Water utilities overhaul meters and small valves in their own workshops. Fitters lift, box and load them onto wet test benches all day, and strained wrists and backs are common. The utilities want a green six-axis collaborative robot arm that works on the bench beside a fitter, without a fence, and stops when it touches someone. It comes with a gripper that lifts boxes by one flat face.

They buy by tender, on stated figures and an acceptance test, and their own fitters must be able to change wear parts on site with hand tools. This is a premium product: safety and running time weigh more than price. The maker is a robot builder with a machine shop. Tooling must pay for itself at 400 arms a year, and assembly is by hand, without a large press.

The arm bolts to four M12 holes on a 350 mm square. Tools fit ISO 9409-1-31.5-4-M5. The maker's existing cabinet beside the bench holds six 200 V servo amplifiers and the stop circuit; compressed air is at hand. ISO 10218-1 and ISO/TS 15066 apply.

| Need | Target or limit |
|---|---|
| Payload | 7 kg, centred within 100 mm of the flange's middle |
| Reach, vertical axis to wrist centre | 911 mm |
| Turn about the vertical | at least 300° |
| Shoulder above the bench | at least 500 mm |
| Tool speed | 500 mm/s beside people, 1,000 mm/s when the area is monitored |
| Contact force that stops the arm | 150 N |
| Box on the gripper | 3 kg held from above, 1.5 kg from the side |
| Mass, with gripper and any stand | at most 100 kg |
| Mean power | 500 W |
| Protection, gripper excepted | IP67 |
| Air temperature | 0 to 45 °C |

The designer's answer:

**What the joints must hold**

I number the axes J1 to J6 from the bench up. The links follow from the reach: J2 stands 50 mm ahead of J1, the upper arm is 440 mm, and the forearm is 420 mm long and 35 mm above J3. Stretched, that is 50 + 440 + √(420² + 35²) = 911 mm. The flange lies 80 mm beyond the wrist centre, so the payload may hang 180 mm beyond it.

Seven kilograms weigh 69 N. At J2 the lever is 1.04 m, which gives 72 N m; I estimate 66 N m more for the links, 138 in all. J3 carries 41 + 19 = 60 N m. J4 and J5 see 69 × 0.18 = 12 N m, and J6 sees 7. J1 lifts nothing, but bringing about 13 kg m² of stretched arm to 1 m/s in 0.2 s takes some 60 N m.

Strain wave reducers suit this: they have little play and are short. A hollow one would let the cables through every joint, but the hollow size 32 weighs 4.3 kg and is 147 mm across. That does for J1 and is too bulky for J2. So J2 gets a high-torque cup set of the same size, 2.7 kg and 110 mm across, rated at 178 N m, and the cables need another way through.

That settles the joint's form. An arm hung on one side of J2 would leave the cables outside. I put J2, J3 and J5 in forks instead, with the reducer in one cheek and a bearing on a hollow trunnion in the other. J1 and J4 keep hollow reducers.

A motor in line with J2's reducer would reach 31 + 65 + 95 = 191 mm from the middle. Laid beside it and driven by a belt, everything stays within 118 mm, covers included. The belt also gives a further 1.5 to 1. J6 is small enough for a direct motor inside the wrist.

Rated torque is the lesser of the reducer's and 70 % of what the geared motor gives:

| Joint | Needs, N m | Rated, N m |
|---|---|---|
| J1 | 60 | 118 |
| J2 | 138 | 160 |
| J3 | 60 | 67 |
| J4 | 12 | 22 |
| J5 | 12 | 18 |
| J6 | 7 | 10 |

J2's brake holds 1.3 × 1.5 × 120 = 234 N m, the smallest margin of the six. Without its belt, torn or taken off, a joint has no brake and falls: at J2, J3, J4 and J5 the brake must move to the reducer's shaft, between reducer and pulley so that the belt still comes off, J2's with 234 / 120 = 1.95 N m. That pushes J2's cover out by at least the present brake's 23 mm, to 141 mm, still well short of 191. The other three brakes have still to be sized and given room, and J4's must be hollow to let the cables through.

**Feeling a touch**

Motor current could betray a collision, but a push whose line passes through a joint's axis makes no torque there. A force sensor under the whole arm feels any push on the arm from outside, wherever it lands. Contact below the sensor goes unread, but nothing moves there. A hand squeezed between two links goes unread too, because its two forces cancel.

The sensor is one steel body with four columns, 6.6 mm square, on a radius of 90 mm. A push of 150 N, 0.3 m up and in line with two columns, loads each with 45 / 0.18 = 250 N, or 27 microstrain. Between columns it is 19. Straight down it is only 150 / (4 × 43.6 × 210,000) = 4 microstrain, the hardest case. Thicker columns would read less. An emergency stop takes them to about 250 MPa by estimate, beyond the yield of S235, so the body is 42CrMo4. Two separate sets of gauges and boards report to the stop circuit, which compares them. Thermistors on the columns correct for temperature.

On its sensor the arm puts J2 457 mm above its mounting face, short of the 500 mm wanted. A welded steel pedestal 135 mm high lifts it to 592 mm and spreads the load to the bench's bolts.

**Stops and fingers**

J1's stop needs soft pads 36 mm long, about 32° each at their radius. Two of them in the striker's own track, with the 10 mm striker, would leave 286° at best. So the pads lie at the ends of a short groove in the base, with a steel slider between them. The turret's striker passes over the pads and meets a pin on the slider, and the arm turns 340°. J3 has a pin in a covered groove. No finger reaches either. J2 uses two polyurethane buffers on the turret, which stand in the open; the upper arm has a rib behind each place that meets one. A finger caught there goes unread, and on a 52 mm lever 150 N makes only 8 N m at J2, hard to tell from friction in the motor's current. So the buffers must get a guard.

**Castings, covers and seals**

The six links are curved, hollow and full of bearing seats. Die-casting tools won't repay at 400 a year, and milling from solid can't reach the rooms inside. I choose sand castings in A356, each round one core, with walls of about 5 mm and draft of at least 1°. Pilots and bearing seats are then machined to H7. Iron would weigh 2.7 times as much and use up the margin at J2 and J3.

The covers are PC-ABS mouldings, 2.5 mm thick and green right through. Their screws tighten on steel sleeves, which squeeze a foam gasket from 1.5 to 1 mm whatever the fitter's arm does. O-rings seal the reducers and trunnions, and lip seals run at every moving joint. The motor plates and the pedestal's pieces are laser-cut; trunnions, sleeves and the two large pulleys are turned.

**Wires and air through six axes**

One plug at the rear of the base brings in the arm's power and signals; the force sensor has a socket of its own. The harness rises through a 25 mm sleeve in J1, then through lined trunnions with 46 mm clear at J2 and 41 mm at J3, and a 14 mm sleeve in J4. It is held on both sides of each joint, so the free length between takes the twist. J5 flexes most tightly, so the wrist has a plug-in lead of its own that is changed alone.

The gripper must hold a box by one face, so jaws are out. A foam pad with ten 15 mm openings at 0.8 bar holds 1,767 mm² × 0.08 = 141 N, nearly five times the weight of 3 kg. Each opening draws through a 0.6 mm orifice, so one left uncovered doesn't lose the box. The supply valve stays put without power, so the grip lasts; if the air fails, a non-return valve holds the vacuum only as long as the box is tight. Cartons leak, so the air supply needs a receiver with a non-return valve and a pressure switch, sized to last until a fitter has taken the box off, since a power cut can stop compressor and arm together.

**Building and mending it**

The arm goes together from the turret. J1's reducer and the base are fitted from below; then come the upper arm, elbow, forearm and wrist. The forearm is bolted to J4's output; the other three are hung in their forks before reducer and trunnion enter from the two sides. The harness follows, the base is closed, and the arm is set on the sensor's two dowels. The belts of J2, J3 and J5 are reached by taking off a cover; for J4's the harness must also be drawn back. J1's belt needs that too, and the arm lifted off its sensor, because the base opens from below.

**Against the brief**

The model that follows doesn't have the moved brakes, the buffers' guard, the cut-off and the speed caps at the ends of J1, J2 and J3, the narrower plugs for J4 or the rerouted gripper tubes. They hold up its release, and so do the watch on the motor currents, the air receiver and the utilities' answer on J1's belt.

- Payload: met on static torque at every joint; J3 is closest, 60 of 67 N m. Steady work at full reach is to be tested.
- Reach: met, 911 mm.
- Turn: met, 340° against 300°.
- Shoulder height: met, 592 mm.
- Tool speed: met round the vertical. J1 alone gives 1,000 mm/s beyond 0.3 m from its axis, and the controller sets both limits. Missed straight out from the shoulder and back, where J3's cap leaves the wrist at most 1.4 × 0.42 = 0.59 m/s. Missed up and down too when the arm is partly folded: 0.6 m from the shoulder, J2's cap leaves 0.96 × 0.6 = 0.58 m/s. Caps that act only near the ends of J2's and J3's ranges would cure that; whether the amplifiers can set them is to be checked.
- Contact stop at 150 N: missed for a hand squeezed between two links, which the sensor can't feel. The stop circuit must also watch the motor currents of all six joints, since a squeeze raises that of the joint that closes on the hand; if tests still show over 150 N, the links need a pressure-sensitive skin. Missed too when a belt tears, since the falling joint then has no brake. J1 would coast instead, so its brake must move as well unless a sum shows less than 150 N. For a push from outside it is to be tested, straight down first, and with it ISO 10218-1 and ISO/TS 15066.
- Gripper: 141 N by calculation; both box weights to be tested on real cartons. Missed when the air fails or a tube splits, since the box can then drop: the receiver's volume has to be worked out from the ejector's use of air and the time a fitter takes, and the tubes' new path tried over the wrist's whole travel.
- Mass: 90 kg by estimate, within 100; to be weighed.
- Mean power: to be tested. Lifting at full reach and 1 m/s takes 138 × 0.96 = 132 W at J2.
- IP67: to be tested. The first castings also want a section and a leak test.
- 0 to 45 °C: to be tested, above all the sensor's zero and the stop pads.
- Bench bolts and tool flange: met, with four 13.5 mm holes on a 350 mm square, and four M5 on a 31.5 mm circle to ISO 9409-1.
- Cabinet: met for the six amplifiers; whether its stop circuit can take in the motor currents is to be checked.
- Change of wear parts on site with hand tools: missed for J1's belt, since lifting the arm off takes a hoist (will the utilities allow one for this belt?); missed for J4's, as some of the harness's plugs are wider than its 14 mm sleeve and must give way to narrower ones, then to be tested; missed for the belts of J2, J3, J4 and J5 until their brakes have moved, since each joint falls without its belt; met for the wrist lead and the gripper's tubes, which plug in, for the foam pad, which comes off with its plate by four M3 screws, and for the battery's cells, behind two.
- Tooling: not costed; the seven cover moulds are the doubtful item, to be reckoned over 400 arms a year before release.
- Assembly without a large press: not shown. J1's two stop pins are 0.04 mm over their holes; the force to press them in has to be worked out, and the fit eased if a bench press can't give it.

Weak spots remain. J2's buffers take about 70 J each by estimate, against 35 J at 1,000 mm/s; a stretched arm at the motors' full speed would overrun them. It would overrun J3's pads too: they take 18 J, and at the folded end the castings touch after 14 J. Both rely on the speed limit and want a drop test. The amplifiers therefore cap J2 at 55° a second, which is 1,000 mm/s at full stretch, and J3 at 80°, or 1.4 rad/s. With some 6 kg m² about J3, its motor and reducer included, that is ½ × 6 × 1.4² = 6 J. The arm's weight adds 60 × 0.105 = 6 J over the 6° from the end of the range to the castings, which makes 12 of the 14 J. Over the 5° from pad to castings J3's motor, at its peak of 157 N m, would add 157 × 0.087 = 14 J by itself, which is too much. J2's, at 330 N m, would add 330 × 0.145 = 48 J while the front buffer gives 7.5 mm, or 83 J against 70. J1's pads take 80 J, which ½ × 13 × 3.5² = 80 J uses up at its 200° a second, and its motor would add 300 × 0.17 = 51 J. So all three amplifiers must switch off and close the brake at the end of the range, and J1 needs a lower cap near its ends; whether the amplifiers can do so is to be checked. The gripper's air tubes bend to 12 to 15 mm radius near the ends of the wrist's travel, where 20 is advised, so they are wear parts. A split one can drop the box, so they must be rerouted to bend at 20 mm.

design.py (build123d, millimetres) builds the pieces and their assembly, and ends with product, the parts list, where each made piece names the folder of its shop programs. Its other words: bodies: what moves as one, the first standing still; joins: how the copies of a body hold; joints: a tree, each at 0 in the pose drawn; stops: copies that meet at the end of a range; couples: gears, screws, belts and cables; order: each copy with the way it comes from, and how far; show: about six seconds of the product at work; stands: false if it is held, hung or bolted down; mounted: what a wall, door or bench holds; yearly: how many are made in a year; spec: the ratings, loads, sizes and flows of such a product; drives: what moves each axis; tools: tool points with their payload; harnesses: wires and cables with their ends, holds and runs, cut to length. Part 1 of 4:

FILE: design.py
"""Six-axis collaborative arm, 7 kg at 911 mm, on its force sensor and pedestal, with a foam vacuum gripper."""

import math
from bisect import bisect
from functools import cache
from itertools import accumulate
from types import SimpleNamespace as Sizes

from build123d import *


def ring(pcd, count, start=0):
    """Points at even steps on a bolt circle."""
    return [polar(pcd / 2, start + 360 * k / count) for k in range(count)]


def polar(r, angle):
    return r * math.cos(math.radians(angle)), r * math.sin(math.radians(angle))


def pairs(*points):
    """Each point with its mirror image across x."""
    return [(x, s * y) for x, y in points for s in (1, -1)]


def corners(x0, x1, y0, y1):
    return [(x0, y0), (x1, y0), (x1, y1), (x0, y1)]


def square(w, h=None):
    return corners(-w / 2, w / 2, -(h or w) / 2, (h or w) / 2)


# ---- Axes. Zero is the upper arm upright and the forearm level.
J2_HEIGHT, SHOULDER, UPPER_ARM, ELBOW_RISE, FOREARM, WRIST = 457, 50, 440, 35, 420, 80
POSE = dict(J1=-2, J2=40, J3=-7, J4=90, J5=87, J6=-10)
RANGE = dict(J1=(-170, 170), J2=(-53, 113), J3=(-70, 205), J4=(-190, 190), J5=(-120, 120), J6=(-360, 360))

# ---- Screws and fits
PITCH = {3: 0.5, 4: 0.7, 5: 0.8, 6: 1, 8: 1.25, 10: 1.5, 12: 1.75}
TAP_DRILL = {3: 2.5, 4: 3.3, 5: 4.2, 6: 5, 8: 6.8, 10: 8.5, 12: 10.2}
CLEAR = {3: 3.4, 4: 4.5, 5: 5.5, 6: 6.6, 8: 9, 10: 11, 12: 13.5}
HEAD = {3: 5.5, 4: 7, 5: 8.5, 6: 10, 8: 13, 10: 16, 12: 18}
KEY = {3: 2.5, 4: 3, 5: 4, 6: 5, 8: 6, 10: 8, 12: 10}
PLAY = 0.04  # a pilot is this much under its H7 bore
BOND = 0.02  # a bearing's seat is this much over its outer ring, for retaining compound
LEAD = 0.5  # lead-in chamfer
CORD, GROOVE = 1.5, (1.15, 2.1)  # all O-rings: groove depth and width
DOWELS = {3: 8, 4: 10, 5: 12}  # diameter and length
BONDED_SEALS = {3: (6.35, 3.05, 1), 4: (7.2, 4.1, 1), 5: (9, 5.7, 1)}  # under screw heads
WALL = 5  # cast walls
DRAFT = math.tan(math.radians(1.5))
COVER_WALL = 2.5
GASKET, GASKET_GAP = 1.5, 1  # closed-cell EPDM, free and squeezed
LIMITER, SHIMS = (4.6, 3.6), {3: 6, 4: 8}  # steel sleeves and DIN 988 rings: the screws tighten on them, and they set the squeeze
LIMITER_FLANGE, PRESS = (6.6, 0.6), 0.04  # the flange holds the cover down; what is pressed in is this much over its hole

# ---- Pedestal
FLOOR_PLATE, FLOOR_T, FLOOR_HOLE, FLOOR_BOLTS = 410, 12, 340, square(350)
DRUM_D, DRUM_T = 380, 6
TOP_D, TOP_T, TOP_HOLE, PEDESTAL_H = 405, 20, 150, 135

# ---- Force sensor
FIXING_PLATE, FIXING_T, FIXING_BOLTS, PLATE_R = 235, 29, square(195), 16
SENSOR_D, SENSOR_H, REGISTER = 190, 81, 2
SENSOR_BORE, SENSOR_FLOOR, SENSOR_FOOT, SENSOR_BOLTS = 140, 20, 2, ring(164, 4, 45)
SENSOR_NECK_D, SENSOR_BAND, FEET_W = 186, 14, 36  # above the band the body stands clear of the shroud
# A touch of 150 N, 0.3 m up, strains the square columns by 27 millionths; an emergency stop takes them to about 250 MPa.
COLUMN, COLUMNS_AT = 6.6, 45  # their side, and the angle at which the first stands
WINDOW_H, WINDOW_Z, WINDOW_R = 28, 39.5, 8.5  # between the columns
SHROUD_D, SHROUD_T, SHROUD_Z, SHROUD_H, SHROUD_SCREW_Z = SENSOR_D + 0.3, 1, 4, 73, 9.5
SHROUD_SEAL_T, SHROUD_SEAL_H, SHROUD_SEALS_Z = 3, 9, (16, 66)
SHROUD_HOLES = [*((a, SHROUD_SCREW_Z - SHROUD_Z, 5) for a in (0, 90, 180, 270)), (180, WINDOW_Z - SHROUD_Z, 12.5)]  # angle, height, diameter; the last takes the socket
SOCKET_WASHER, SENSOR_RING = (18, 12, 2), 144  # the washer is soft, and takes up the shroud's curve; the O-ring lies under the adapter plate
ADAPTER, ADAPTER_T, SENSOR_SINK = 205, 21, 12.5
BOARD_W, BOARD_H, BOARD_R, BOARD_T, BOARD_HOLES = 84, 76, 3, 1.6, square(74, 66)
STANDOFFS = (8, 20)  # two boards, one for each channel
GAUGE_PLUG, SUPPLY_PLUG = (33, 60), (-34, -3)  # the first as radius and angle
GAUGE_L, GAUGE_W, GAUGE_H, GAUGE_TAB, GAUGE_PITCH = 6, 5, 3, 1.5, 5.4
FOOT_Z = PEDESTAL_H + FIXING_T + SENSOR_H + ADAPTER_T - 2 * REGISTER

# ---- Servo motors: z = 0 is the flange, the shaft points up; lengths of stator, brake and encoder
# Each shaft end has a collar, a parallel key (width, length, depth in the shaft) and a tapped hole for an end washer (diameter, thickness).
FRAME60 = Sizes(side=60, across=78, pilot=50, pcd=70, m=4, shaft=14, collar=17, key=(5, 10, 3), washer=(20, 3), brake_d=58, encoder_d=48, rotor_d=34,
                plate=5, plate_w=84, slots=pairs((4, 36.5), (-20, 36.5)), belt=18, pitch=5, plug="Micro-Fit 2x3", socket=(12, 9))
FRAME40 = Sizes(side=40, across=52, pilot=30, pcd=46, m=3, shaft=8, collar=10, key=(2, 6, 1.2), washer=(10, 2), brake_d=38, encoder_d=30, rotor_d=22,
                plate=4, plate_w=59, slots=pairs((10, 24.5), (-10, 24.5)), belt=12, pitch=3, plug="DF11 2x3", socket=(11, 7))
MOTORS = {400: Sizes(frame=FRAME60, lengths=(54, 23, 18), torque=1.27, hold=1.3, amps=2.6, grams=(800, 260, 330, 70)),
          200: Sizes(frame=FRAME60, lengths=(38, 23, 18), torque=0.64, hold=1.3, amps=1.5, grams=(520, 180, 330, 70)),
          100: Sizes(frame=FRAME40, lengths=(38, 16, 18), torque=0.32, hold=0.32, amps=1.0, grams=(250, 80, 110, 30)),
          50: Sizes(frame=FRAME40, lengths=(24, 16, 18), torque=0.16, hold=0.32, amps=0.6, grams=(160, 50, 110, 30))}
WATTS = dict(J1=400, J2=400, J3=200, J4=100, J5=100, J6=50)
SOCKET_OFF, SOCKET_H, ENCODER_SOCKET, SLOT_TRAVEL, PULLEY_HUB = 6, 2, (12, 6), 2, 2
SIDE_SOCKETS = dict(J1=180, J4=180, J5=45)  # degrees round the motor; 180 looks at the reducer

# ---- Gear sets of the reducers that are built to the robot maker's drawing: cup sets 32, 25 and 14, and the flat set 20
# The circular spline's diameter and width, the teeth's pitch circle, the cup's boss and its bore, and the length from the boss to the spline
SETS = dict(J2=Sizes(d=110, width=14, teeth=81.3, boss=52, bore=26, seat=23.8), J3=Sizes(d=85, width=10, teeth=63.5, boss=40, bore=20, seat=21.8),
            J5=Sizes(d=70, width=6, teeth=50.8, boss=32, bore=16, seat=8), J6=Sizes(d=50, width=6, teeth=35.6, boss=23, bore=11, seat=18.5))
CUP_WALL, CUP_ROOM, CUP_BOSS = 0.6, 0.5, 3

# ---- Strain wave reducers: z = 0 is the output face; disc, flange, back and o_ring are depths behind it
# J1 and J4 are catalogue units. In the others the cup stands on the output's disc, and a back cover closes the set.
# J2, J3 and J5 are bolted through the spline's own bolt circle; two ball bearings carry their input shaft and its pulley.
# J6's housing goes round its spline and is bolted outside it; its wave generator sits on the motor's shaft.
# Outer race, circular spline and back cover are drawn as one housing, without teeth, rollers and inner screws
# One dowel clocks each housing and one each output: pins gives their diameters, pin the first one's angle, out_pin the second one's place.
REDUCERS = dict(
    J1=Sizes(kind="hollow unit 32", ratio=80, rated=118, out=97, proud=3, front_d=115, flange=(14, 25), flange_d=147, pcd=132, n=12, m=5, back_d=115, back=53, o_ring=28,
             out_pcd=72, out_n=12, out_m=5, pins=(5, 5), pin=0, out_pin=(36, 0), shaft=44, ends=(-51, 19.5), bore=36, hub=54, hub_pcd=45, hub_m=4, grams=(3000, 900, 440)),
    J2=Sizes(kind="high-torque cup unit 32", ratio=120, rated=178, out=76, disc=19, proud=4, front_d=90, flange=(40, 62), flange_d=SETS["J2"].d, pcd=100, n=16, m=5, back_d=88, back=65, o_ring=37,
             out_pcd=46, out_n=10, out_m=8, pins=(4, 5), pin=0, out_pin=(30.5, 0), shaft=FRAME60.collar, ends=(-64, -14), bearings=((17, 30, 7), (10, 19, 5)), bore=0, grams=(1340, 700, 660)),
    J3=Sizes(kind="cup unit 25", ratio=100, rated=67, out=56, disc=12, proud=5, front_d=68, flange=(31, 48), flange_d=SETS["J3"].d, pcd=75, n=12, m=4, back_d=66, back=52, o_ring=9.5,
             out_pcd=34, out_n=10, out_m=6, pins=(3, 3), pin=180, out_pin=(22, 0), shaft=FRAME60.collar, ends=(-51, -7), bearings=((17, 30, 7), (10, 19, 5)), bore=0, grams=(570, 250, 320)),
    J4=Sizes(kind="hollow unit 17", ratio=80, rated=22, out=57, proud=3, front_d=64, flange=(13, 20), flange_d=84, pcd=74, n=12, m=3, back_d=64, back=48.5, o_ring=23,
             out_pcd=44, out_n=12, out_m=3, pins=(3, 3), pin=0, out_pin=(22, 0), shaft=24, ends=(-55.5, -1), bore=19, hub=32, hub_pcd=25.5, hub_m=3, grams=(680, 200, 74)),
    J5=Sizes(kind="flat unit 20", ratio=80, rated=24, out=45, disc=8, proud=3, front_d=57, flange=(13.5, 24), flange_d=SETS["J5"].d, pcd=62, n=12, m=3, back_d=SETS["J5"].d, back=24, o_ring=10.5,
             out_pcd=20, out_n=6, out_m=4, pins=(3, 0), pin=0, shaft=FRAME40.collar, ends=(-22.5, -4), bearings=((10, 19, 5), (6, 12, 4)), bore=0, grams=(220, 115, 105)),
    J6=Sizes(kind="high-torque cup unit 14 with Oldham coupling", ratio=100, rated=10, out=37, disc=10, proud=3, front_d=42, flange=(5, 37), flange_d=62, pcd=56, n=8, m=3, back_d=36, back=41, o_ring=38.9,
             out_pcd=29, out_n=6, out_m=3, pins=(3, 3), pin=90, out_pin=polar(14.5, 22.5), shaft=15, ends=(-38.5, -28.5), bearings=(), bore=0, grams=(480, 95, 45)))
J6_FLATS, J6_SCREW_STEP, J6_CLIP_R = 55, 20, 24  # J6's housing has flats, to pass between the cheeks, and a tapped hole for the tube clip
J6_CAP = (12, 4)  # closes the hole in J6's output through which the wave generator's end screw goes in
J5_PIN, J5_PINS, PIN_SINK = (4, 10), ring(32, 2, 90), 6.5  # two spring pins carry J5's torque; how deep they enter its output
LIP = 1.5  # depth of the lip seal round each output
J1_HEADS = 5.5  # the heads of J1's flange screws are sunk, so that they pass over the stop
WAIST_SEAL, SEAL_TRACK = (150, 160, 6), (149, 7)  # the seal between base and turret runs on a steel ring: its bore and width

# ---- Stops. They meet one to three degrees past the range. J2 has two buffers, which face the upper arm where it is ribbed.
# Those of J1 and J3 are shut in: at each end of a curved groove lies a pad (length, width) of polyurethane, 70 Shore D.
# Squeezed by 30 % a pad presses with 45 MPa and has taken 9 J a cubic cm: 80 J at 12 kN on J1, and 18 J at 6.5 kN on J3.
# On J1 a pin of the turret strikes the horn of a slider, which lies between the pads and under the reducer's flange.
# On J3 a pin of the upper arm's cheek runs in the elbow's groove, which the cheek covers all round.
STOP_GROOVES = dict(J1=Sizes(r=63.5, width=23, depth=15, pad=(36, 18)), J3=Sizes(r=43, width=15, depth=12, pad=(14, 12)))
J1_PIN, STRIKER_L, HORN_L, HORN_H, SLIDER_HALF, STRIKER_PLAY = 10, 35, 26, 11, 35, 0.1  # the slider reaches so many degrees to each side
J3_PIN, J3_PIN_HEAD = 14, (16, 1.5)
STOP_ROOM, STOP_FLOOR = 0.5, 4  # beside the slider and the pin, and the wall under a groove
OVERRUN, OVERTRAVEL = 1, (-6, 7)  # degrees past J3's range until its pin meets a pad, and until the forearm would meet the upper arm
STOPS = [("J1", -171.3, "J1 striker-1", "J1 horn-1"), ("J1", 171.3, "J1 striker-1", "J1 horn-1"), ("J2", -54.4, "Upper arm-1", "Buffer-1"), ("J2", 115.8, "Upper arm-1", "Buffer-2"),
         ("J3", RANGE["J3"][0] - OVERRUN, "J3 stop pad-2", "J3 stop pin-1"), ("J3", RANGE["J3"][1] + OVERRUN, "J3 stop pad-1", "J3 stop pin-1")]

# ---- Zero marks: a pair of dots across each joint, in line when it stands at zero. Place and the way out
MARK_D, MARK_DEPTH = 2.5, 0.6
MARKS = {"base": [((-84.1, 0, 176.5), (-1, 0, 0))],
         "turret": [((-83.5, 0, 3.5), (-1, 0, 0)), ((SHOULDER, 61, 215.5), (0, 0, 1))],
         "upper arm": [((70, 52.5, 0), (0, 1, 0)), ((UPPER_ARM + 53.5, 53, 0), (1, 0, 0))],
         "elbow": [((0, 42.4, 59), (0, 1, 0)), ((81, 0, 82.3), (0, 0, 1))],
         "forearm": [((-330, 0, 48), (0, 0, 1)), ((0, 35.5, 44), (0, 0, 1))],
         "wrist": [((0, 0, 33), (0, 0, 1)), ((31, 0, -32.1), (0, 0, -1))]}  # J6's other mark is the flange's pin hole

# ---- Belts: pitch, width, teeth of the belt, of the reducer's and the motor's pulley
BELTS = dict(J1=(5, 9, 55, 42, 20), J2=(5, 9, 68, 30, 20), J3=(5, 9, 94, 30, 20), J4=(3, 6, 67, 44, 30), J5=(3, 6, 100, 30, 30))
# HTD 5M and 3M: the groove's radius, depth and tip radius, and the radius and height of the belt's tooth
TOOTH = {5: Sizes(land=0.57, back=1.1, groove=1.6, deep=2.16, tip=0.48, r=1.49, high=2.06, face=10, rim=1),
         3: Sizes(land=0.38, back=0.8, groove=0.91, deep=1.28, tip=0.3, r=0.85, high=1.17, face=6.8, rim=0.6)}
J1_SLACK = 6  # the J1 motor goes in this much nearer the middle, so that its pulley's flange passes through the belt
HOLLOW_PULLEYS = dict(J1=(6, 5.5), J4=(5.5, 3))  # web and rim
SLEEVES, SLEEVE_SCREWS = dict(J1=(64, 2.5, 88, 4.5), J4=(32.8, 13, 68, 1.5)), ring(54, 4, 45)  # flange, its thickness, length, wall


def belt_run(axis):
    """Pitch radii of both pulleys, the distance between their axes, and the slant of the straight runs."""
    pitch, _, teeth, n1, n2 = BELTS[axis]
    r1, r2, c = n1 * pitch / math.tau, n2 * pitch / math.tau, teeth * pitch / 3
    for _ in range(12):
        a = math.asin((r1 - r2) / c)
        c = (teeth * pitch - r1 * (math.pi + 2 * a) - r2 * (math.pi - 2 * a)) / (2 * math.cos(a))
    return r1, r2, c, a


CENTRES = {axis: belt_run(axis)[2] for axis in BELTS}

# ---- Forks. Half widths: the inner link's hub and drive face, the gap, the casting and the trunnion's seat.
# The reducer reaches into a well of the drive face. In the hub a shaft seal of the bearing's diameters lies outside the bearing.
FORKS = dict(
    J2=Sizes(hub=55, drive=55, gap=57.5, side=92, seat=70, well=21, recess=3, web=10, bearing=(60, 78, 10), seal=7, shoulder=72,
             pilot=66, flange=86, flange_t=4, pcd=76, n=6, m=4, bore=50, liner=2, slit=(3, 14)),
    J3=Sizes(hub=47, drive=47, gap=49.5, side=84, seat=60, well=0, recess=4, web=6, bearing=(50, 65, 7), seal=5, shoulder=60,
             pilot=55, flange=72, flange_t=3, pcd=64, n=6, m=3, bore=44, liner=1.5, slit=(2.5, 12)),
    J5=Sizes(hub=30, drive=27.5, gap=32, side=39, seat=39, well=0, recess=2, web=4, bearing=(30, 37, 4), seal=3, shoulder=34.5,
             pilot=33, flange=50, flange_t=2, pcd=42, n=4, m=3, bore=26, liner=1, slit=(2, 8)))
LINER_BARB = 0.3  # each liner snaps in behind the square end of its trunnion's bore
LINER_FINGERS = 8  # slits (width, depth) part the barbed end into fingers, so that it goes in by hand

# ---- Base: z = 0 is its foot
BASE_H, BASE_R, BASE_BOX_H = 180, 84, 163
FOOT, FOOT_T, FOOT_BOLTS = 190, 16, square(160)
FOOT_DOWELS = pairs((30, 88))
BASE_PLAN = [(0, 0, 89), (-93.5, 44, 16), (-93.5, -44, 16)]
BASE_FLATS = (132, 177)  # the flat sides: length, and width over them
BASE_HATCH = [(-78, -34), (-25, -60), (25, -60), (60, -25), (60, 25), (25, 60), (-25, 60), (-78, 34)]  # centres of the bottom cover's corners
BASE_LUGS, FEED_RIB_R = dict(base=(-30, 0), base_pe=(0, -34)), 12  # roots of the clip's and the earth screw's lug; a rib feeds each from the foot
BOTTOM_R, BOTTOM_LAND, BOTTOM_T = 20, 10, 2
BOTTOM_SCREWS = pairs((-90.5, 42), (-28.5, 74.5), (31, 73.5), (73.5, 31))
BASE_REAR, PANEL_W, PANEL_H, PANEL_T, PANEL_Z = 104, 102, 132, 4, 90
PANEL_SCREWS = [(x, y) for x in (-45, 45) for y in (-60, 0, 60)]
PANEL_WINDOW = (76, 108)
J1_OUT, J1_DECK, J1_SINK, J1_BELT = 137, 12.5, 5.5, 117.5  # the output face, the deck under it, its counterbores, the belt's middle
SOCKET_AT, SOCKET_CUT, SOCKET_SCREWS = (19, 0), (35, 86), square(32, 103)  # heavy-duty housing, size 16 B
SOCKET_WAYS = [(4.6 * (i - 2.5), 6 * (k - 5.5)) for k in range(12) for i in range(6)]
SOCKET_EARTH = (0, -39.5)
BATTERY_AT, AIR_INLET_AT, EARTH_AT = (-24, 18), (-24, -45), (-8, -47)
BATTERY_BOX, BATTERY_SCREWS = (34, 70, 32), [(0, -30.5), (0, 30.5)]
CELL_D, CELL_L, CELL_PITCH, CELL_SPRING = 14.3, 50.3, 14.7, 3.7  # AA
FUSE_BLOCK, FUSE_X, FUSE_FOOT = (18, 10, 9), 13, 2
NUT_H, LUG_T = 3.2, 0.8  # on the earth stud
TOOTHED_WASHER, SPRING_WASHER = (8, 4.3, 0.5), (7.6, 4.1, 0.9)  # DIN 6798 A and DIN 127 B, under and over each earth lug, pressed flat
SOCKET_HIGH, SOCKET_EARS, SOCKET_INSERT, HOOD_L, GLAND_L = 34, 4, 23, 80, 20
BULKHEAD_IN, BULKHEAD_OUT = 8, 11

# ---- Turret: z = 0 is the top of the base. Rows: height, rear, front, half width, fullness
TURRET_H = PEDESTAL_H + J2_HEIGHT - FOOT_Z - BASE_H
TURRET_ROWS = [(-2.5, -84, 84, 84, 2), (20, -82, 84, 83, 2), (45, -77, 83, 81, 2.1), (70, -70, 80, 78, 2.3), (95, -60, 76, 76, 2.7), (125, -45, 70, 74, 3.2), (165, -12, 60, 70, 3.5)]
TURRET_LEAN = 26  # of the cheeks
SADDLE = [(-130, 62), (-15, 103), (52, 86), (130, 10), (130, 240), (-130, 240)]
SADDLE_R = 65
BUFFER_D, BUFFER_H, BUFFER_STUD, BUFFERS = 20, 25, (6, 10), ((-46, 95, 24), (70, 61.5, 22))  # x, z and forward lean of each seat
BUFFER_ROOM, BUFFER_BOSS_D, BUFFER_BOSS_H = 26, 42, 17  # a seat leaves its buffer room to swell, and the boss under it stands on the turret's wall
TURRET_LUG_T = 7.5  # the clip's and the earth screw's lug are cast about as thick as the rim that feeds them, and are tapped through
TRANSPORT_HOLES, TRANSPORT_Y, TRANSPORT_BOSS = [(-43, 13), (43, 13)], 77, 15  # two on each side, for a lifting bracket; their spot faces lie outside the cover's rim

# ---- Upper arm: x runs from J2 to J3, z to its back. Rows: x, front, back, half width, fullness
ARM_ROWS = [(-62, -61, 63, 52, 5), (20, -56, 69, 52, 4.6), (65, -41, 78, 53, 3.8), (127, -31, 82, 53, 3.2), (190, -25, 77, 54, 3.2), (225, -26, 73, 59, 3.2),
            (260, -28, 69, 70, 3.4), (290, -27, 65, 73, 3.4)]
ARM_HUB_R, ARM_DISC_R, ARM_WELL_R, ARM_BOW, ARM_ROOT_R = 62, 47, 53, 7, 123
STOP_RIB_X, STOP_RIBS = (56, 64), ((-60, -8), (46, 90))  # across the front and the back wall, behind the places that meet J2's buffers
FOREARM_SWEEP = [(50, 82), (51, 86), (62, 93), (66, 103), (66, 180), (68, 300)]  # radius and distance from J3 of the room that the turning forearm needs
HATCH, HATCH_Y, HATCH_WINDOW = (100, 216), 38, corners(127, 189, 6, 46)
HATCH_SCREWS = [(111, -11), (205, -8), (205, 58), (111, 62)]

# ---- Elbow: x runs along the forearm from J3. Rows: x, underside, top, half width, fullness
ELBOW_ROWS = [(-76, -44, 63, 42, 3.2), (-36, -46, 78, 44, 3.4), (-18, -48, 86, 45, 3.4), (0, -49, 86, 45, 3.4), (25, -45, 85, 45, 3.2),
              (45, -34, 84, 46, 2.7), (66, -15, 83, 47, 2.1), (90, -12, 82, 47, 2)]
ELBOW_END, ELBOW_REAR, ELBOW_NOSE, ELBOW_DRUM_R = (24, "dome"), -56, 85, 54
J4_OUT, J4_BELT = 88, 31
ELBOW_SCREWS = [(s * y, z) for y, z in ((22, -34.5), (22, 53.5)) for s in (1, -1)]

# ---- Forearm: x = 0 is the wrist centre
FOREARM_REAR, FOREARM_FLANGE_R, FOREARM_WALL = ELBOW_NOSE + 1 - FOREARM, 46, 16
SLOT_ROOT, SLOT_TIP, SLOT_FLAT, SLOT_WALL = -85, -62, 30, 9
MARK_PAD, FOREARM_PLUG = (13, 15), (-323, -18, 40.5)  # by the J4 seam: the pad of the zero mark, and a screw that blanks a hole for a hose bracket
ACCESS_CAP = (52, 6)  # closes the hole through which a straight driver reaches the J4 screws
TOOL_SOCKET_AT, AIR_OUTLETS, AIR_ELBOW = (160, -9), pairs((137, 11)), 15  # on the belt cover
VALVE_AT, VALVE_Y, VALVE_L, VALVE_W, VALVE_H, VALVE_PORT, VALVE_SCREWS = (-190, 13), 30, 34, 20, 24, 19, [(-12, 0), (12, 0)]

# ---- Wrist: x runs from J5 to the flange
WRIST_ROWS = [(-55, -28, 28, 24, 3.5), (-28, -32, 32, 26, 4), (0, -33, 33, 26.5, 4.5), (16, -33, 33, 26.5, 4.3), (28, -32.3, 32.3, 27, 3.3), (40, -31.5, 31.5, 27.4, 2.5)]
WRIST_END, WRIST_REAR, WRIST_ROOM, WRIST_DISC_R = (9, "flat"), -28, 43, 25
WRIST_SCREWS = square(22, 53)
J6_OUT, J6_MOTOR, J6_WALL = 72, 27.5, 4
FLANGE_D, FLANGE_RECESS, FLANGE_PCD, FLANGE_PIN = 40, 20, 31.5, 5  # ISO 9409-1-31.5-4-M5
FLANGE_SINK = 3.5
FLANGE_SCREWS = [polar(REDUCERS["J6"].out_pcd / 2, a + s) for a in (90, 180, 270) for s in (-15, 15)]

# ---- Side covers: x runs from the joint toward its motor. Rim and crown are drawn round circles (x, y, r)
COVERS = dict(
    turret=Sizes(rim=[(0, 0, 65), (107, 0, 50)], crown=[(0, 0, 48), (73, 0, 44)], high=25, skirt=4, m=3, land=8.5,
                 screws=pairs(polar(60.5, 142), (76, 50.3), (147, 21.5))),
    arm=Sizes(rim=[(0, 0, 53), (168, 0, 53)], crown=[(2, 0, 40), (165, 0, 40)], high=27, skirt=7, m=3, land=8.5,
              screws=[(-48.5, 0), *pairs((5, 48.5), (163, 48.5)), (216.5, 0)]),
    belt=Sizes(rim=[(3.5, 0, 44), (312, -30, 14), (312, 30, 14)], crown=[(3.5, 0, 35), (270, -6, 14), (270, 6, 14)], high=22, skirt=9, m=3, land=5,
               screws=pairs((11, 40), (78, 40), (150, 40), (256, 40), (316, 37))))
COVERS["wire"] = Sizes(**{**vars(COVERS["belt"]), "crown": [(3.5, 0, 35), (300, -22, 12), (300, 22, 12)], "high": 13, "skirt": 4})
WIRE_DOME = Sizes(rim=[(3.5, 0, 41), (36, 0, 26)], crown=[(3.5, 0, 33), (16.5, 0, 27)], high=25, skirt=4)  # gives the wrist's lead room to turn into J5
COVER_SEAT = 3  # under the screw heads

# ---- Gripper. At 0.8 bar of vacuum its ten openings hold 141 N. It is rated for 3 kg with the pad level and 1.5 kg with it upright.
# Each opening draws through an orifice, so that one left uncovered leaks only 3 litres a minute.
# One tube feeds the ejector; a second, joins the chamber to the vacuum switch and the blow-off valve in the forearm.
# Without power the supply valve stays as it is, and without air the ejector's non-return valve keeps the vacuum only as long as the box is tight.
PAD_L, PAD_W, PAD_R, PAD_T, PAD_HOLE, ORIFICE = 120, 60, 3, 6, 15, 0.6
SUCTION = [(x, y) for x in (-10, 10) for y in (-40, -20, 0, 20, 40)]
GRIPPER_SPIGOT, GRIPPER_NECK, GRIPPER_H, CHAMBER, SUCTION_T = 3, 27, 29, 18, 3  # the neck keeps the ejector off the forearm at both ends of J5
SUCTION_SCREWS = square(48, 108)
EJECTOR_D, EJECTOR_HALF, EJECTOR_Y, EJECTOR_SCREWS, EJECTOR_PORT = 56, 14, 15, [(-33, -6), (33, -6)], (0, 5.5)
SUPPLY_PORT, SUPPLY_PROUD = 45, 4  # the push-in port on the ejector's back: its height over the foot
SENSE_PORT, SENSE_ELBOW, SENSE_SWIVEL = (-46, 6), (14.5, 18.5), 40  # the chamber's own port, beside the ejector; height, reach and turn of its elbow
EJECTOR_Z = GRIPPER_NECK + EJECTOR_HALF
PORT_RING = 7  # the O-ring at the ejector's port

# ---- Harness clips: link, bundle size, the screw's place, the way it points, and the way to the bundle
CLIPS = dict(
    base=("base", 12, (-12, -58, 44), (0, 0, -1), (0, 1, 0)),
    turret=("turret", 12, (42, -66, 66), (0, -1, 0), (-1, 0, 0)),
    arm=("upper arm", 11, (140, 5, 34), (0, -1, 0), (0, 0, -1)),
    fore1=("forearm", 9, (-165, -FORKS["J5"].side, 29.5), (0, -1, 0), (0, 0, -1)),
    fore2=("forearm", 5, (-67, -FORKS["J5"].side, 4), (0, -1, 0), (0, 0, -1)))
# In the elbow the harness is tied to a finger, on the straight line from J3's liner to J4's axis. Places are y and z
FINGER_X, FINGER_T, FINGER_SCREWS, FINGER_TIE, FINGER_BUNDLE = -4.5, 2, [(-26.5, 31), (-26.5, 41)], (-24.5, 15.5), 10
CLIP_W, CLIP_T, CLIP_ARM, TUBE_CLIP = 10, 1, 6, 8
# Earth screws, each on a bare spot face; the last is the way the wire leaves
EARTHS = dict(
    base_pe=("base", 0, (52, -8, 34), (0, 0, -1), (0, -1, 0)),
    turret_pe=("turret", 0, (-28, -66, 58), (0, -1, 0), (1, 0, 0)),
    arm_pe=("upper arm", 0, (178, 22, 40), (0, -1, 0), (0, 0, -1)),
    elbow_pe=("elbow", 0, (-42, 27, 37), (-1, 0, 0), (0, -1, 0)),
    fore_pe=("forearm", 0, (-238, -FORKS["J5"].side, 30), (0, -1, 0), (1, 0, 0)))


# ======== Sculpted bodies


def profile(x, y0, y1, z0, z1, n, mid, slope, side):
    """The outline across X at x: y0 to y1 wide at height mid, z0 to z1 high. n: 2 an ellipse, 3 full, 6 nearly square; (above, below) if they differ. Both halves lean in from mid by slope, the draft."""
    y, half, edges = (y0 + y1) / 2, (y1 - y0) / 2, []
    for high, power in zip((z1 - mid, z0 - mid), n if isinstance(n, tuple) else (n, n)):
        if abs(high) < 1e-6:
            edges.append(Edge.make_line((x, y1, mid), (x, y0, mid)))
            continue
        lean = min(slope * abs(high), 0.6 * half)
        turns = [k * math.pi / 400 for k in range(401)]
        rise = [abs(math.sin(t)) ** (2 / power) if 0 < k < 400 else 0 for k, t in enumerate(turns)]
        fine = [Vector(x, y + (half - lean * r) * math.copysign(abs(math.cos(t)) ** (2 / power), math.cos(t)), mid + high * r) for t, r in zip(turns, rise)]
        run = [0, *accumulate((b - a).length for a, b in zip(fine, fine[1:]))]
        spots = [(bisect(run, s := run[-1] * k / 12) - 1, s) for k in range(1, 12)]
        points = [fine[0], *(fine[i] + (fine[i + 1] - fine[i]) * ((s - run[i]) / (run[i + 1] - run[i])) for i, s in spots), fine[-1]]
        ways = [Vector(0, -lean, way * high).normalized() * (run[-1] / 12) for way in (1, -1)]
        edges.append(Edge.make_spline(points, ways, parameters=list(range(13)), scale=False))
    return Wire([edges[side < 0], Edge.make_line((x, y0, mid), (x, y1, mid))] if side else edges)


def rounded(s, depth, how):
    """Rows that close the end s over depth: a "dome", a barrel about "y" or "z" (which narrows at its tip, for draft), or "flat" with an edge of that radius."""
    x, y0, y1, z0, z1, n, mid = s
    y, out = (y0 + y1) / 2, []
    for f in (0.12, 0.2, 0.3, 0.4, 0.5, 0.6, 0.7, 0.8, 0.87, 0.93, 0.97, 0.99, 1):
        fy, fz = {"dome": (f, f), "y": (1, f), "z": (f, 1 - (1 - f) ** 4 * 1.3), "flat": (1, 1)}[how]
        edge = abs(depth) * (1 - f) * (how == "flat")
        out.append((x + depth * (1 - math.sqrt(1 - f * f)), y + (y0 - y) * fy + edge, y + (y1 - y) * fy - edge, mid + (z0 - mid) * fz + edge, mid + (z1 - mid) * fz - edge, n, mid))
    return out


def even(rows, fewest):
    """Rows at even steps, on curves that pass through the given ones and never overshoot them: a loft through uneven sections bulges."""
    flat = [(*r[:5], *(r[5] if isinstance(r[5], tuple) else (r[5], r[5])), r[6]) for r in rows]
    steps = [math.hypot(b[0] - a[0], max(abs(v - u) for u, v in zip(a[1:5], b[1:5]))) for a, b in zip(flat, flat[1:])]
    rates = [[(v - u) / h for u, v in zip(a, b)] for a, b, h in zip(flat, flat[1:], steps)]
    slopes = [rates[0], *([2 * p * q / (p + q) if p * q > 0 else 0 for p, q in zip(a, b)] for a, b in zip(rates, rates[1:])), rates[-1]]
    out, count = [], min(max(round(sum(steps) / 15), fewest), 40)
    for i in range(count):
        s, k = i * sum(steps) / (count - 1), 0
        while k < len(steps) - 1 and s > steps[k]:
            s, k = s - steps[k], k + 1
        t, h = s / steps[k], steps[k]
        r = [(1 + 2 * t) * (1 - t) ** 2 * a + t * (1 - t) ** 2 * h * p + t * t * (3 - 2 * t) * b + t * t * (t - 1) * h * q for a, b, p, q in zip(flat[k], flat[k + 1], slopes[k], slopes[k + 1])]
        out.append((*r[:5], (r[5], r[6]), r[7]))
    return out


def laid(rows, wall, start, end, past):
    rows = [(*r[:5], r[5] if len(r) > 5 else 2.5, r[6] if len(r) > 6 else (r[3] + r[4]) / 2) for r in rows]
    if wall:
        slope = lambda k, i: (rows[min(k + 1, len(rows) - 1)][i] - rows[max(k - 1, 0)][i]) / (rows[min(k + 1, len(rows) - 1)][0] - rows[max(k - 1, 0)][0])
        rows = [(r[0], *(r[i] + wall * math.hypot(1, slope(k, i)) * (1 if i % 2 else -1) for i in range(1, 5)), *r[5:]) for k, r in enumerate(rows)]
    for way, how in ((1, start), (-1, end)):
        first, rest = (rows[0], rows[1:]) if way > 0 else (rows[-1], rows[-2::-1])
        first = (first[0] + way * (wall if how else -past * bool(wall)), *first[1:])
        rows = ((rounded(first, way * max(how[0] - wall, 1), how[1]) if how else [first]) + rest)[::way]
    return even(rows, 40 if start and start[1] == "dome" else 20)


def body(rows, wall=0.0, start=None, end=None, side=0, past=1.0, draft=1.5, at=Plane.XY):
    """A smooth solid along X through rows (x, y0, y1, z0, z1, n, mid); n and mid may be left off; mid = z0 (a flat bottom) is for solid bodies with square or dome ends only.
    start, end: (depth, "dome", "y", "z" or "flat") closes that end inside the first or last x, round or with an edge radius, and the next row lies further in than depth; None cuts it square and leaves it open.
    With wall: the room inside, which runs past an open end. side: 1 or -1 gives only what lies above or below mid; a room then reaches 1 past it, so that a half shell is the one less the other. at: where X, Y and Z lie."""
    rows = [(*r[:6], r[6] - side * bool(wall)) for r in laid(rows, wall, start, end, past)]
    near = [(rows[max(k - 1, 0)], rows[min(k + 1, len(rows) - 1)]) for k in range(len(rows))]
    steep = [min(math.hypot(1, max(abs(b[1] - a[1]), abs(b[2] - a[2])) / (b[0] - a[0])), 4) for a, b in near]
    return Solid.make_loft([at * profile(*r, math.tan(math.radians(draft)) * s, side) for r, s in zip(rows, steep)])


ALONG_X = Plane((0, 0, 0), (1, 0, 0), (0, -1, 0))
ALONG_Z = Plane((0, 0, 0), (0, 0, 1), (0, 1, 0))


def limb(rows, wall=0.0, at=ALONG_X, **ends):
    """A body that is the same on both sides of y = 0, where its mould parts."""
    return body([(x, a, b, -w, w, n, 0) for x, a, b, w, n in rows], wall, at=at, **ends)


def flank(y, x=0, z=0, out=None):
    """A plane that looks along y, away from the middle unless out says otherwise."""
    return Plane((x, y, z), (1, 0, 0), (0, out or math.copysign(1, y), 0))


def across(x, out, z=0):
    """A plane that looks along x; its y is up."""
    return Plane((x, 0, z), (0, out, 0), (out, 0, 0))


def level(z, out=1):
    return Plane((0, 0, z), (1, 0, 0), (0, 0, out))


def hull(circles, inset=0.0):
    """The taut outline round circles (x, y, r) that are listed anticlockwise."""
    if len(circles) == 1:
        return Pos(*circles[0][:2]) * Wire.make_circle(circles[0][2] - inset)
    after = circles[1:] + circles[:1]
    ways = [math.atan2(b[1] - a[1], b[0] - a[0]) - math.acos((a[2] - b[2]) / math.dist(a[:2], b[:2])) for a, b in zip(circles, after)]
    on = lambda c, way: (c[0] + (c[2] - inset) * math.cos(way), c[1] + (c[2] - inset) * math.sin(way))
    edges = []
    for k, (a, b) in enumerate(zip(circles, after)):
        middle = ways[k - 1] + (ways[k] - ways[k - 1]) % math.tau / 2
        edges += [Edge.make_three_point_arc(on(a, ways[k - 1]), on(a, middle), on(a, ways[k])), Edge.make_line(on(a, ways[k]), on(b, ways[k]))]
    return Wire(edges)


def circles(points, r):
    return [(x, y, r) for x, y in points]


def oblong(w, h, r):
    return circles(square(w - 2 * r, h - 2 * r), r)


def bow(r, width, half):
    """The outline of a slot with round ends, along the arc of radius r from -half to half degrees."""
    out, inner = r + width / 2, r - width / 2
    tip = lambda s: Vector(polar(r, s * half)) + Vector(polar(width / 2, s * (half + 90)))
    arcs = [(polar(out, -half), (out, 0), polar(out, half)), (polar(out, half), tip(1), polar(inner, half)),
            (polar(inner, half), (inner, 0), polar(inner, -half)), (polar(inner, -half), tip(-1), polar(out, -half))]
    return Wire([Edge.make_three_point_arc(*arc) for arc in arcs])


def prism(plane, outline, z0, z1, inset=0.0, draft=0.0):
    """An outline of circles, or of corner points, from z0 to z1 over a plane; with draft it narrows toward z1."""
    if draft:
        return Solid.make_loft([plane.offset(z) * hull(outline, inset + draft * abs(z - z0)) for z in (z0, z1)], True)
    wire = hull(outline, inset) if len(outline[0]) == 3 else Wire.make_polygon(outline)
    return Solid.extrude(plane.offset(z0) * Face(wire), plane.z_dir * (z1 - z0))


def parted(plane, outline, half):
    """An outline that is true at both sides and swells toward the parting between them."""
    return Solid.make_loft([plane.offset(z) * hull(outline, (abs(z) - half) * DRAFT * 0.7) for z in (-half - 3, 0, half + 3)], True)


def spun(points):
    """A profile (r, z) turned about z."""
    return Solid.revolve(Face(Wire.make_polygon([(r, 0, z) for r, z in points])), 360, Axis.Z)


# ======== Machined features. Each cuts the piece in hand from a plane that looks at the tool, and is listed in CUTS for the programs.

CUTS = []
MIDDLE = ((0, 0),)


def cut(kind, plane, tool, at=MIDDLE, **sizes):
    CUTS.append(Sizes(kind=kind, plane=plane, at=list(at), **sizes))
    add([plane.location * Pos(x, y) * tool for x, y in at], mode=Mode.SUBTRACT)


def skim(plane, zone, up=12):
    """Faces all that stands over the plane within the zone."""
    cut("face", plane, prism(Plane.XY, zone, 0, up), zone=zone)


def bore(plane, d, depth, at=MIDDLE, fit=False, up=0, lead=True):
    """A flat-bottomed bore or spot face. A fit is H7; where no tool reaches to give it a lead-in, the piece that enters has one."""
    r = d / 2
    mouth = [(r, -LEAD), (r + LEAD, 0)] if fit and lead else [(r, up)]
    cut("bore", plane, spun([(0, -depth), (r, -depth), *mouth, (0, up)]), at, d=d, depth=depth, fit=fit, up=up, lead=fit and lead)


def shoulder(plane, d, depth, outer):
    """Takes a ring away and leaves a round boss."""
    cut("shoulder", plane, spun(corners(d / 2, outer / 2, -depth, 0)), d=d, depth=depth, outer=outer)


def pocket(plane, points, r, depth, up=0):
    """A pocket whose corners have the radius r about the points."""
    cut("pocket", plane, prism(Plane.XY, circles(points, r), -depth, up), points=points, r=r, depth=depth, up=up)


def drill(plane, at, d, depth, sink=0, ream=False):
    r = d / 2
    mouth = [(r, r - sink / 2), (sink / 2, 0)] if sink else [(r, 0)]
    cut("drill", plane, spun([(0, -depth - 0.36 * r), (r, -depth), *mouth, (0, 0)]), at, d=d, depth=depth, sink=sink, ream=ream)


def tap(plane, at, m, depth):
    r, deep = TAP_DRILL[m] / 2, depth + 2 * PITCH[m]
    cut("tap", plane, spun([(0, -deep - 0.36 * r), (r, -deep), (r, -depth), (m / 2, -depth), (m / 2, 0), (0, 0)]), at, m=m, depth=depth, deep=deep)


def groove(plane, d):
    """For an O-ring of this bore."""
    r, (depth, width) = (d + CORD) / 2, GROOVE
    cut("groove", plane, spun(corners(r - width / 2, r + width / 2, -depth, 0)), r=r, depth=depth, width=width)


def slits(plane, r0, r1, count, width, depth):
    """At even steps round the end of a tube whose wall lies between r0 and r1."""
    slit = prism(Plane.XY, corners(r0 - width / 2, r1, -width / 2, width / 2), -depth, 0)
    cut("slits", plane, Compound([Rot(0, 0, 360 * k / count) * slit for k in range(count)]), r0=r0, r1=r1, count=count, width=width, depth=depth)


def stop_reach(axis):
    """Degrees from the middle of a stop's groove to where the slider ends or the pin's middle comes, and to the middle of the groove's round end."""
    slot = STOP_GROOVES[axis]
    start, pin = (SLIDER_HALF, 0) if axis == "J1" else ((RANGE[axis][1] - RANGE[axis][0]) / 2 + OVERRUN, J3_PIN)
    return start, start + math.degrees((slot.pad[0] + (pin - slot.width) / 2) / slot.r)


def stop_groove(plane, axis):
    slot, half = STOP_GROOVES[axis], stop_reach(axis)[1]
    cut("slot", plane, Solid.extrude(Face(bow(slot.r, slot.width, half)), (0, 0, -slot.depth)), r=slot.r, width=slot.width, depth=slot.depth, half=half)


def pin_hole(plane, at, d, depth=None):
    """Reamed for a dowel that is driven in by half its length."""
    drill(plane, at, d, depth or DOWELS[d] / 2 + 0.5, ream=True)


def zero_marks(link):
    r = MARK_D / 2
    for at, out in MARKS[link]:
        cut("mark", Plane(at, z_dir=out), spun([(0, -MARK_DEPTH - 0.6 * r), (r, -MARK_DEPTH), (r, 2), (0, 2)]), d=MARK_D, depth=MARK_DEPTH)


def flange_holes(axis):
    unit = REDUCERS[axis]
    if axis == "J6":
        return [polar(unit.pcd / 2, a + (k - 1.5) * J6_SCREW_STEP) for a in (90, 270) for k in range(unit.n // 2)]
    return ring(unit.pcd, unit.n, 180 / unit.n)


def flange_pin(axis):
    """Between two of the flange's screws."""
    return [polar(REDUCERS[axis].pcd / 2, REDUCERS[axis].pin)]


def output_holes(axis):
    unit = REDUCERS[axis]
    return FLANGE_SCREWS if axis == "J6" else ring(unit.out_pcd, unit.out_n, 180 / unit.out_n * (axis != "J5"))


def trunnion_holes(axis):
    fork = FORKS[axis]
    return ring(fork.pcd, fork.n, 180 / fork.n)


def cheek(axis, y, out=None):
    """A plane on a fork's cheek, in its link: the origin is on the joint, and x points at the motor."""
    (x, z), (dx, dz) = dict(J2=((SHOULDER, TURRET_H), polar(1, -90 - TURRET_LEAN)), J3=((UPPER_ARM, 0), polar(1, 180 - ARM_BOW)), J5=((0, 0), (-1, 0)))[axis]
    return Plane((x, y, z), (dx, 0, dz), (0, out or math.copysign(1, y), 0))


def output_y(axis):
    return FORKS[axis].drive - FORKS[axis].well - FORKS[axis].recess


def pulley_seat(frame):
    """From the belt's middle: the shaft's collar, its end, and the face that the end washer bears on."""
    half = TOOTH[frame.pitch].face / 2 + TOOTH[frame.pitch].rim
    return -half - PULLEY_HUB, half - frame.washer[1] - 0.5, half - frame.washer[1]


def motor_y(axis):
    """The collars of motor and reducer lie in one plane."""
    frame = MOTORS[WATTS[axis]].frame
    return output_y(axis) - REDUCERS[axis].ends[0] - pulley_seat(frame)[0] - frame.belt


def plate_holes(axis):
    return [(CENTRES[axis] + x, y) for x, y in MOTORS[WATTS[axis]].frame.slots]


def clip_plane(name):
    _, _, at, out, way = (CLIPS | EARTHS)[name]
    return Plane(at, way, out)


def clip_post(name, length):
    return prism(clip_plane(name), [(0, 0, 6.5)], 2, -length, draft=-2 * DRAFT)


def clip_seats(link):
    for name in (name for name, clip_ in (CLIPS | EARTHS).items() if clip_[0] == link):
        if link != "forearm":  # there they sit on the cover's face
            bore(clip_plane(name), 14, 0, up=4)
        tap(clip_plane(name), MIDDLE, 4, 9 if name in EARTHS or link == "turret" else 7.2)


def hub_seats(axis, r):
    """On the link inside a fork: the recess and bolt circle for the reducer's output, and opposite it the seat of seal and bearing."""
    fork, unit, face = FORKS[axis], REDUCERS[axis], flank(output_y(axis))
    deep = fork.seal + fork.bearing[2]
    for y in (fork.drive, -fork.hub):
        skim(flank(y), square(2 * r + 6))
    if fork.well:
        bore(flank(fork.drive), unit.front_d + 2, fork.well)
    bore(face.offset(fork.recess), unit.out, fork.recess, fit=True)
    bore(flank(-fork.hub), fork.bearing[1] + BOND, deep, fit=True)
    bore(flank(deep - fork.hub), fork.shoulder, 3.5)
    inside = flank(output_y(axis) - fork.web, out=-1)
    bore(inside, unit.out_pcd + HEAD[unit.out_m] + (6 if axis == "J5" else 1), 0, up=4)
    if axis == "J5":
        drill(inside, output_holes(axis), CLEAR[unit.out_m], fork.web + 1, sink=9.2)
        drill(face, J5_PINS, J5_PIN[0], fork.web + 1)
    else:
        drill(face, output_holes(axis), CLEAR[unit.out_m], fork.web + 1)
        pin_hole(face, [unit.out_pin], unit.pins[1], DOWELS[unit.pins[1]] / 2 + 0.2)


def fork_seats(axis):
    """On a fork: the seat and pilot bore of the reducer in one cheek, and of the trunnion, with a rebate for its O-ring, in the other."""
    fork, unit = FORKS[axis], REDUCERS[axis]
    seat, idle = output_y(axis) + unit.flange[0], cheek(axis, -fork.seat)
    if seat < fork.side:  # J5's thin cheeks have no recess; they are tapped through, and the thread lock seals them
        bore(cheek(axis, fork.side), unit.flange_d + 1, fork.side - seat)
        bore(idle, fork.flange + 6, 0, up=4)
    bore(cheek(axis, seat), unit.front_d, seat - fork.gap + 1, fit=True)
    tap(cheek(axis, seat), flange_holes(axis), unit.m, 9.3)
    pin_hole(cheek(axis, seat), flange_pin(axis), unit.pins[0])
    bore(idle, fork.pilot + 2 * GROOVE[0], GROOVE[1])
    bore(idle.offset(-GROOVE[1]), fork.pilot, fork.seat - fork.gap - 1, fit=True, lead=False)
    tap(idle, trunnion_holes(axis), fork.m, fork.m + 5.2)


def fork_bosses(axis):
    """What stands in the cheeks as cast: rings for reducer and trunnion, and two ledges for the motor plate."""
    fork, unit, c = FORKS[axis], REDUCERS[axis], CENTRES[axis]
    drive, idle = cheek(axis, 0, 1), cheek(axis, 0, -1)
    return [prism(drive, [(0, 0, unit.flange_d / 2 + 4)], fork.gap + 1, output_y(axis) + unit.flange[0] + 2),
            prism(idle, [(0, 0, fork.flange / 2 + 1)], fork.gap + 1, fork.seat + 2),
            *(prism(drive, corners(c - 27, c + 11, s * 29.5, s * 90), motor_y(axis) - 13, motor_y(axis) + 2) for s in (1, -1))]

def fork_bores(axis):
    """The cored holes in both cheeks."""
    fork = FORKS[axis]
    return [prism(cheek(axis, 0, s), [(0, 0, d / 2 - 2.5)], fork.gap - 1, fork.side + 8) for s, d in ((1, REDUCERS[axis].front_d), (-1, fork.pilot))]


def motor_seat(axis):
    """Sunk pads are milled with room for the whole plate and its travel; J3's lie in the cover's face."""
    c, plane, sunk = CENTRES[axis], cheek(axis, motor_y(axis)), FORKS[axis].side - motor_y(axis)
    if sunk:
        half = [(c + 26, 25), (c + 7, 36.5), (c - 25, 36.5)]
        pocket(plane, half + [(x, -y) for x, y in half[::-1]], 6.5, 0, up=sunk + 1)
    pocket(plane, corners(c - 27, c + 11, -25.5, 25.5), 6, 14)  # the motor slides between them
    tap(plane, plate_holes(axis), 4, 9)


# ======== The six castings. Each is its skin less its core, then machined; skins carry the machining stock.

J1_DRIVE = Plane((0, 0, J1_BELT), (-1, 0, 0), (0, 0, 1))
J4_DRIVE = Plane((J4_BELT, 0, ELBOW_RISE), (0, 0, -1), (1, 0, 0))
J1_PADS = Plane((0, 0, J1_BELT - FRAME60.belt + FRAME60.plate), J1_DRIVE.x_dir, (0, 0, -1))
J4_PADS = Plane((J4_BELT - FRAME40.belt + FRAME40.plate, 0, ELBOW_RISE), J4_DRIVE.x_dir, (-1, 0, 0))
PANEL = across(-BASE_REAR, -1, PANEL_Z)
J1_SEAT = J1_OUT + REDUCERS["J1"].flange[1] - BASE_H  # in the turret
NECK_R = SEAL_TRACK[0] / 2 + 2.5  # as cast
HATCH_SEAT = flank(-HATCH_Y)
BOTTOM = level(GASKET_GAP + BOTTOM_T + 0.5, -1)  # the cover lies inside the foot's face
J1_STOP = level(J1_OUT + 2)
STRIKER_AT = [(-REDUCERS["J1"].pcd / 2, 0)]
J3_MIDDLE = polar(1, 270 - ARM_BOW - sum(RANGE["J3"]) / 2)  # on the elbow: where the stop pin is in the middle of the range
J3_STOP = Plane((0, FORKS["J3"].drive, 0), (J3_MIDDLE[0], 0, J3_MIDDLE[1]), (0, 1, 0))
J3_SEAT, J3_PIN_AT = cheek("J3", output_y("J3") + REDUCERS["J3"].flange[0]), [(STOP_GROOVES["J3"].r, 0)]
PLUG_SEAT = Plane(FOREARM_PLUG)
FINGER_SEAT, FINGER_HOLES = across(FINGER_X, -1), [(-y, z) for y, z in FINGER_SCREWS]
TIE = Plane((FINGER_X - FINGER_T - FINGER_BUNDLE / 2, *FINGER_TIE), (0, -FINGER_TIE[0], ELBOW_RISE - FINGER_TIE[1]), FINGER_SEAT.z_dir)
ACCESS = across(SLOT_TIP - 1.5, 1)


@cache
def base_skin():
    with BuildPart() as skin:
        add(prism(Plane.XY, BASE_PLAN, -2.5, BASE_BOX_H, draft=0.75 * DRAFT))
        fillet(skin.edges().group_by(Axis.Z)[-1], 4)
        add(prism(Plane.XY, oblong(*BASE_FLATS, 8), 0, BASE_BOX_H - 4.5, -0.7, draft=0.75 * DRAFT))
        add(spun([(0, 140), (BASE_R + 0.8, 140), (BASE_R, BASE_H + 2.5), (0, BASE_H + 2.5)]))  # collar
        add(prism(Plane.XY, oblong(FOOT, FOOT, 14), -2.5, FOOT_T + 1.5, draft=DRAFT))
    return skin.part


@cache
def base_core():
    pads, deck, c, slot = J1_PADS.origin.Z, J1_OUT - J1_DECK, CENTRES["J1"], STOP_GROOVES["J1"]
    bed = J1_STOP * Face(bow(slot.r + 3, slot.width + 2 * (STOP_FLOOR + 3), stop_reach("J1")[1]))
    with BuildPart() as core:
        add(prism(Plane.XY, [(0, 0, 83), (-84, 34, 14), (-84, -34, 14)], FOOT_T - 3, BASE_BOX_H - 6, draft=0.75 * DRAFT))
        add(prism(Plane.XY, oblong(*BASE_FLATS, 10), FOOT_T - 3, BASE_BOX_H - 10, 5, draft=0.75 * DRAFT))
        add(spun([(0, deck - 2), (43, deck - 2), (46, deck + 4), (83, deck + 4), (83, BASE_H), (0, BASE_H)]), mode=Mode.SUBTRACT)  # the reducer's well
        add(prism(Plane.XY, circles(BASE_HATCH, BOTTOM_R - BOTTOM_LAND), -8, FOOT_T))
        add([prism(Plane.XY, corners(-c - 11, 27 - c, s * 31.5, s * 90), pads - 2, deck + 6) for s in (1, -1)], mode=Mode.SUBTRACT)  # motor pads
        add(Solid.extrude(bed, (0, 0, -slot.depth - STOP_FLOOR)), mode=Mode.SUBTRACT)  # under the stop's groove
        add(Solid.extrude(J1_STOP.offset(4) * Face(bow(slot.r, slot.width - 6, stop_reach("J1")[1])), (0, 0, -slot.depth - 1.5)))
        for name, root in BASE_LUGS.items():
            seat = clip_plane(name)
            add(prism(seat, [(0, 0, 6.5), (*root, 10)], -10, 2), mode=Mode.SUBTRACT)
            add(prism(seat, [(*root, FEED_RIB_R)], -10, seat.origin.Z, draft=-2 * DRAFT), mode=Mode.SUBTRACT)  # it swells toward the foot
        add(spun([(0, deck - 5), (26, deck - 5), (26, J1_OUT + 4.5), (72, J1_OUT + 4.5), (72, BASE_H + 8), (0, BASE_H + 8)]))
    return core.part


def make_base():
    unit = REDUCERS["J1"]
    with BuildPart() as base:
        add(base_skin())
        add(base_core(), mode=Mode.SUBTRACT)
        skim(level(0, -1), square(230))
        pocket(level(0, -1), BASE_HATCH, BOTTOM_R + 0.5, BOTTOM.origin.Z)
        tap(BOTTOM, BOTTOM_SCREWS, 3, 6)
        bore(level(J1_OUT - J1_DECK, -1), 92, 0, up=23)
        bore(level(J1_OUT - J1_DECK, -1), 9.5, J1_SINK, output_holes("J1"))
        pocket(J1_PADS, corners(30, 62, -34, 34), 10, 0, up=4)
        tap(J1_PADS, plate_holes("J1"), 4, 9)
        clip_seats("base")
        skim(level(BASE_H), square(180))
        bore(level(BASE_H), WAIST_SEAL[0] + 2, BASE_H - J1_OUT - 2)
        bore(level(BASE_H), *WAIST_SEAL[1:], fit=True)
        stop_groove(J1_STOP, "J1")
        bore(level(J1_OUT + 2), unit.out, 2, fit=True)
        bore(level(J1_OUT), unit.hub + 3, J1_DECK + 1)
        drill(level(J1_OUT), output_holes("J1"), CLEAR[5], J1_DECK - 4)
        pin_hole(level(J1_OUT), [unit.out_pin], unit.pins[1])
        drill(level(0, -1), FOOT_BOLTS, CLEAR[10], FOOT_T + 3)
        drill(level(0, -1), FOOT_DOWELS, FLANGE_PIN + 0.1, 7, sink=6)
        bore(level(FOOT_T), 20, 0, FOOT_BOLTS, up=3)
        skim(PANEL, corners(-70, 70, -95, 80))
        pocket(PANEL, square(PANEL_WINDOW[0] - 14, PANEL_WINDOW[1] - 14), 7, 13)
        tap(PANEL, PANEL_SCREWS, 4, 8.2)
        zero_marks("base")
    return base.part


def saddle(grow):
    """The room in which the upper arm swings."""
    half = FORKS["J2"].gap + grow
    return prism(ALONG_X, [(x, z - 1.15 * grow) for x, z in SADDLE], -half, half).fuse(prism(ALONG_X, [(SHOULDER, TURRET_H, SADDLE_R + grow)], -half, half))


def buffer_seat(x, z, lean):
    up, forward = polar(1, lean)
    return Plane((x, 0, z), (0, 1, 0), (forward, 0, up))


@cache
def turret_skin():
    with BuildPart() as skin:
        add(limb(TURRET_ROWS, at=ALONG_Z))
        add(parted(cheek("J2", 0, 1), COVERS["turret"].rim, FORKS["J2"].side))
        add(spun(corners(0, NECK_R, J1_SEAT - 3, 2)))  # neck
        add([prism(flank(s * 60, x, z), [(0, 0, TRANSPORT_BOSS / 2)], 0, TRANSPORT_Y - 58, draft=2 * DRAFT) for x, z in TRANSPORT_HOLES for s in (1, -1)])
    return skin.part


@cache
def turret_core():
    fork, cover, seats = FORKS["J2"], COVERS["turret"], [buffer_seat(*buffer) for buffer in BUFFERS]
    with BuildPart() as core:
        add(limb(TURRET_ROWS, WALL, at=ALONG_Z))
        add(prism(Plane.XY, square(200, 140), 5, 104), mode=Mode.INTERSECT)
        add(prism(cheek("J2", 0, 1), cover.rim, -fork.side - 8, fork.side + 8, cover.land))
        add(spun(corners(0, REDUCERS["J1"].back_d / 2 - 2.5, J1_SEAT - 8, 12)))
        add(saddle(WALL), mode=Mode.SUBTRACT)
        add(fork_bosses("J2"), mode=Mode.SUBTRACT)
        add([prism(clip_plane(name), [(0, 0, 6.5), (-28, 0, 8)], -TURRET_LUG_T, 2) for name in ("turret", "turret_pe")], mode=Mode.SUBTRACT)
        add([prism(flank(s * (TRANSPORT_Y - 15), x, z), [(0, 0, 10)], 0, 40) for x, z in TRANSPORT_HOLES for s in (1, -1)], mode=Mode.SUBTRACT)
        add([prism(seat, [(0, 0, BUFFER_BOSS_D / 2)], -BUFFER_BOSS_H, BUFFER_H) for seat in seats], mode=Mode.SUBTRACT)
        add(fork_bores("J2"))
        add(saddle(0))
        add([prism(seat, [(0, 0, BUFFER_ROOM / 2)], 0, BUFFER_H) for seat in seats])
        add([prism(seat, [(0, 0, BUFFER_BOSS_D / 2)], -BUFFER_BOSS_H, 0) for seat in seats], mode=Mode.SUBTRACT)
    return core.part


def make_turret():
    fork, cover, unit = FORKS["J2"], COVERS["turret"], REDUCERS["J1"]
    with BuildPart() as turret:
        add(turret_skin())
        add(turret_core(), mode=Mode.SUBTRACT)
        skim(level(J1_SEAT, -1), square(2 * NECK_R + 2))
        shoulder(level(J1_SEAT, -1), SEAL_TRACK[0] - 2 * PLAY, 1 - J1_SEAT, 176)
        bore(level(J1_SEAT, -1), unit.back_d, 31, fit=True)
        tap(level(J1_SEAT, -1), flange_holes("J1"), unit.m, 12)
        pin_hole(level(J1_SEAT, -1), flange_pin("J1"), unit.pins[0])
        pin_hole(level(J1_SEAT, -1), STRIKER_AT, J1_PIN - PRESS, STRIKER_L - HORN_H - (unit.flange[1] - unit.flange[0]))
        for side in (1, -1):
            skim(cheek("J2", side * fork.side), corners(-75, 165, -75, 75))
            tap(cheek("J2", side * fork.side), cover.screws, cover.m, 8)
            for x, z in TRANSPORT_HOLES:
                bore(flank(side * TRANSPORT_Y, x, z), TRANSPORT_BOSS - 1, 0, up=20)
                tap(flank(side * TRANSPORT_Y, x, z), MIDDLE, 6, 9)
        fork_seats("J2")
        motor_seat("J2")
        clip_seats("turret")
        for buffer in BUFFERS:
            tap(buffer_seat(*buffer), MIDDLE, BUFFER_STUD[0], BUFFER_STUD[1] + 0.5)
        zero_marks("turret")
    return turret.part


@cache
def arm_body(wall=0.0):
    return limb(ARM_ROWS, wall, start=(ARM_HUB_R, "z"))
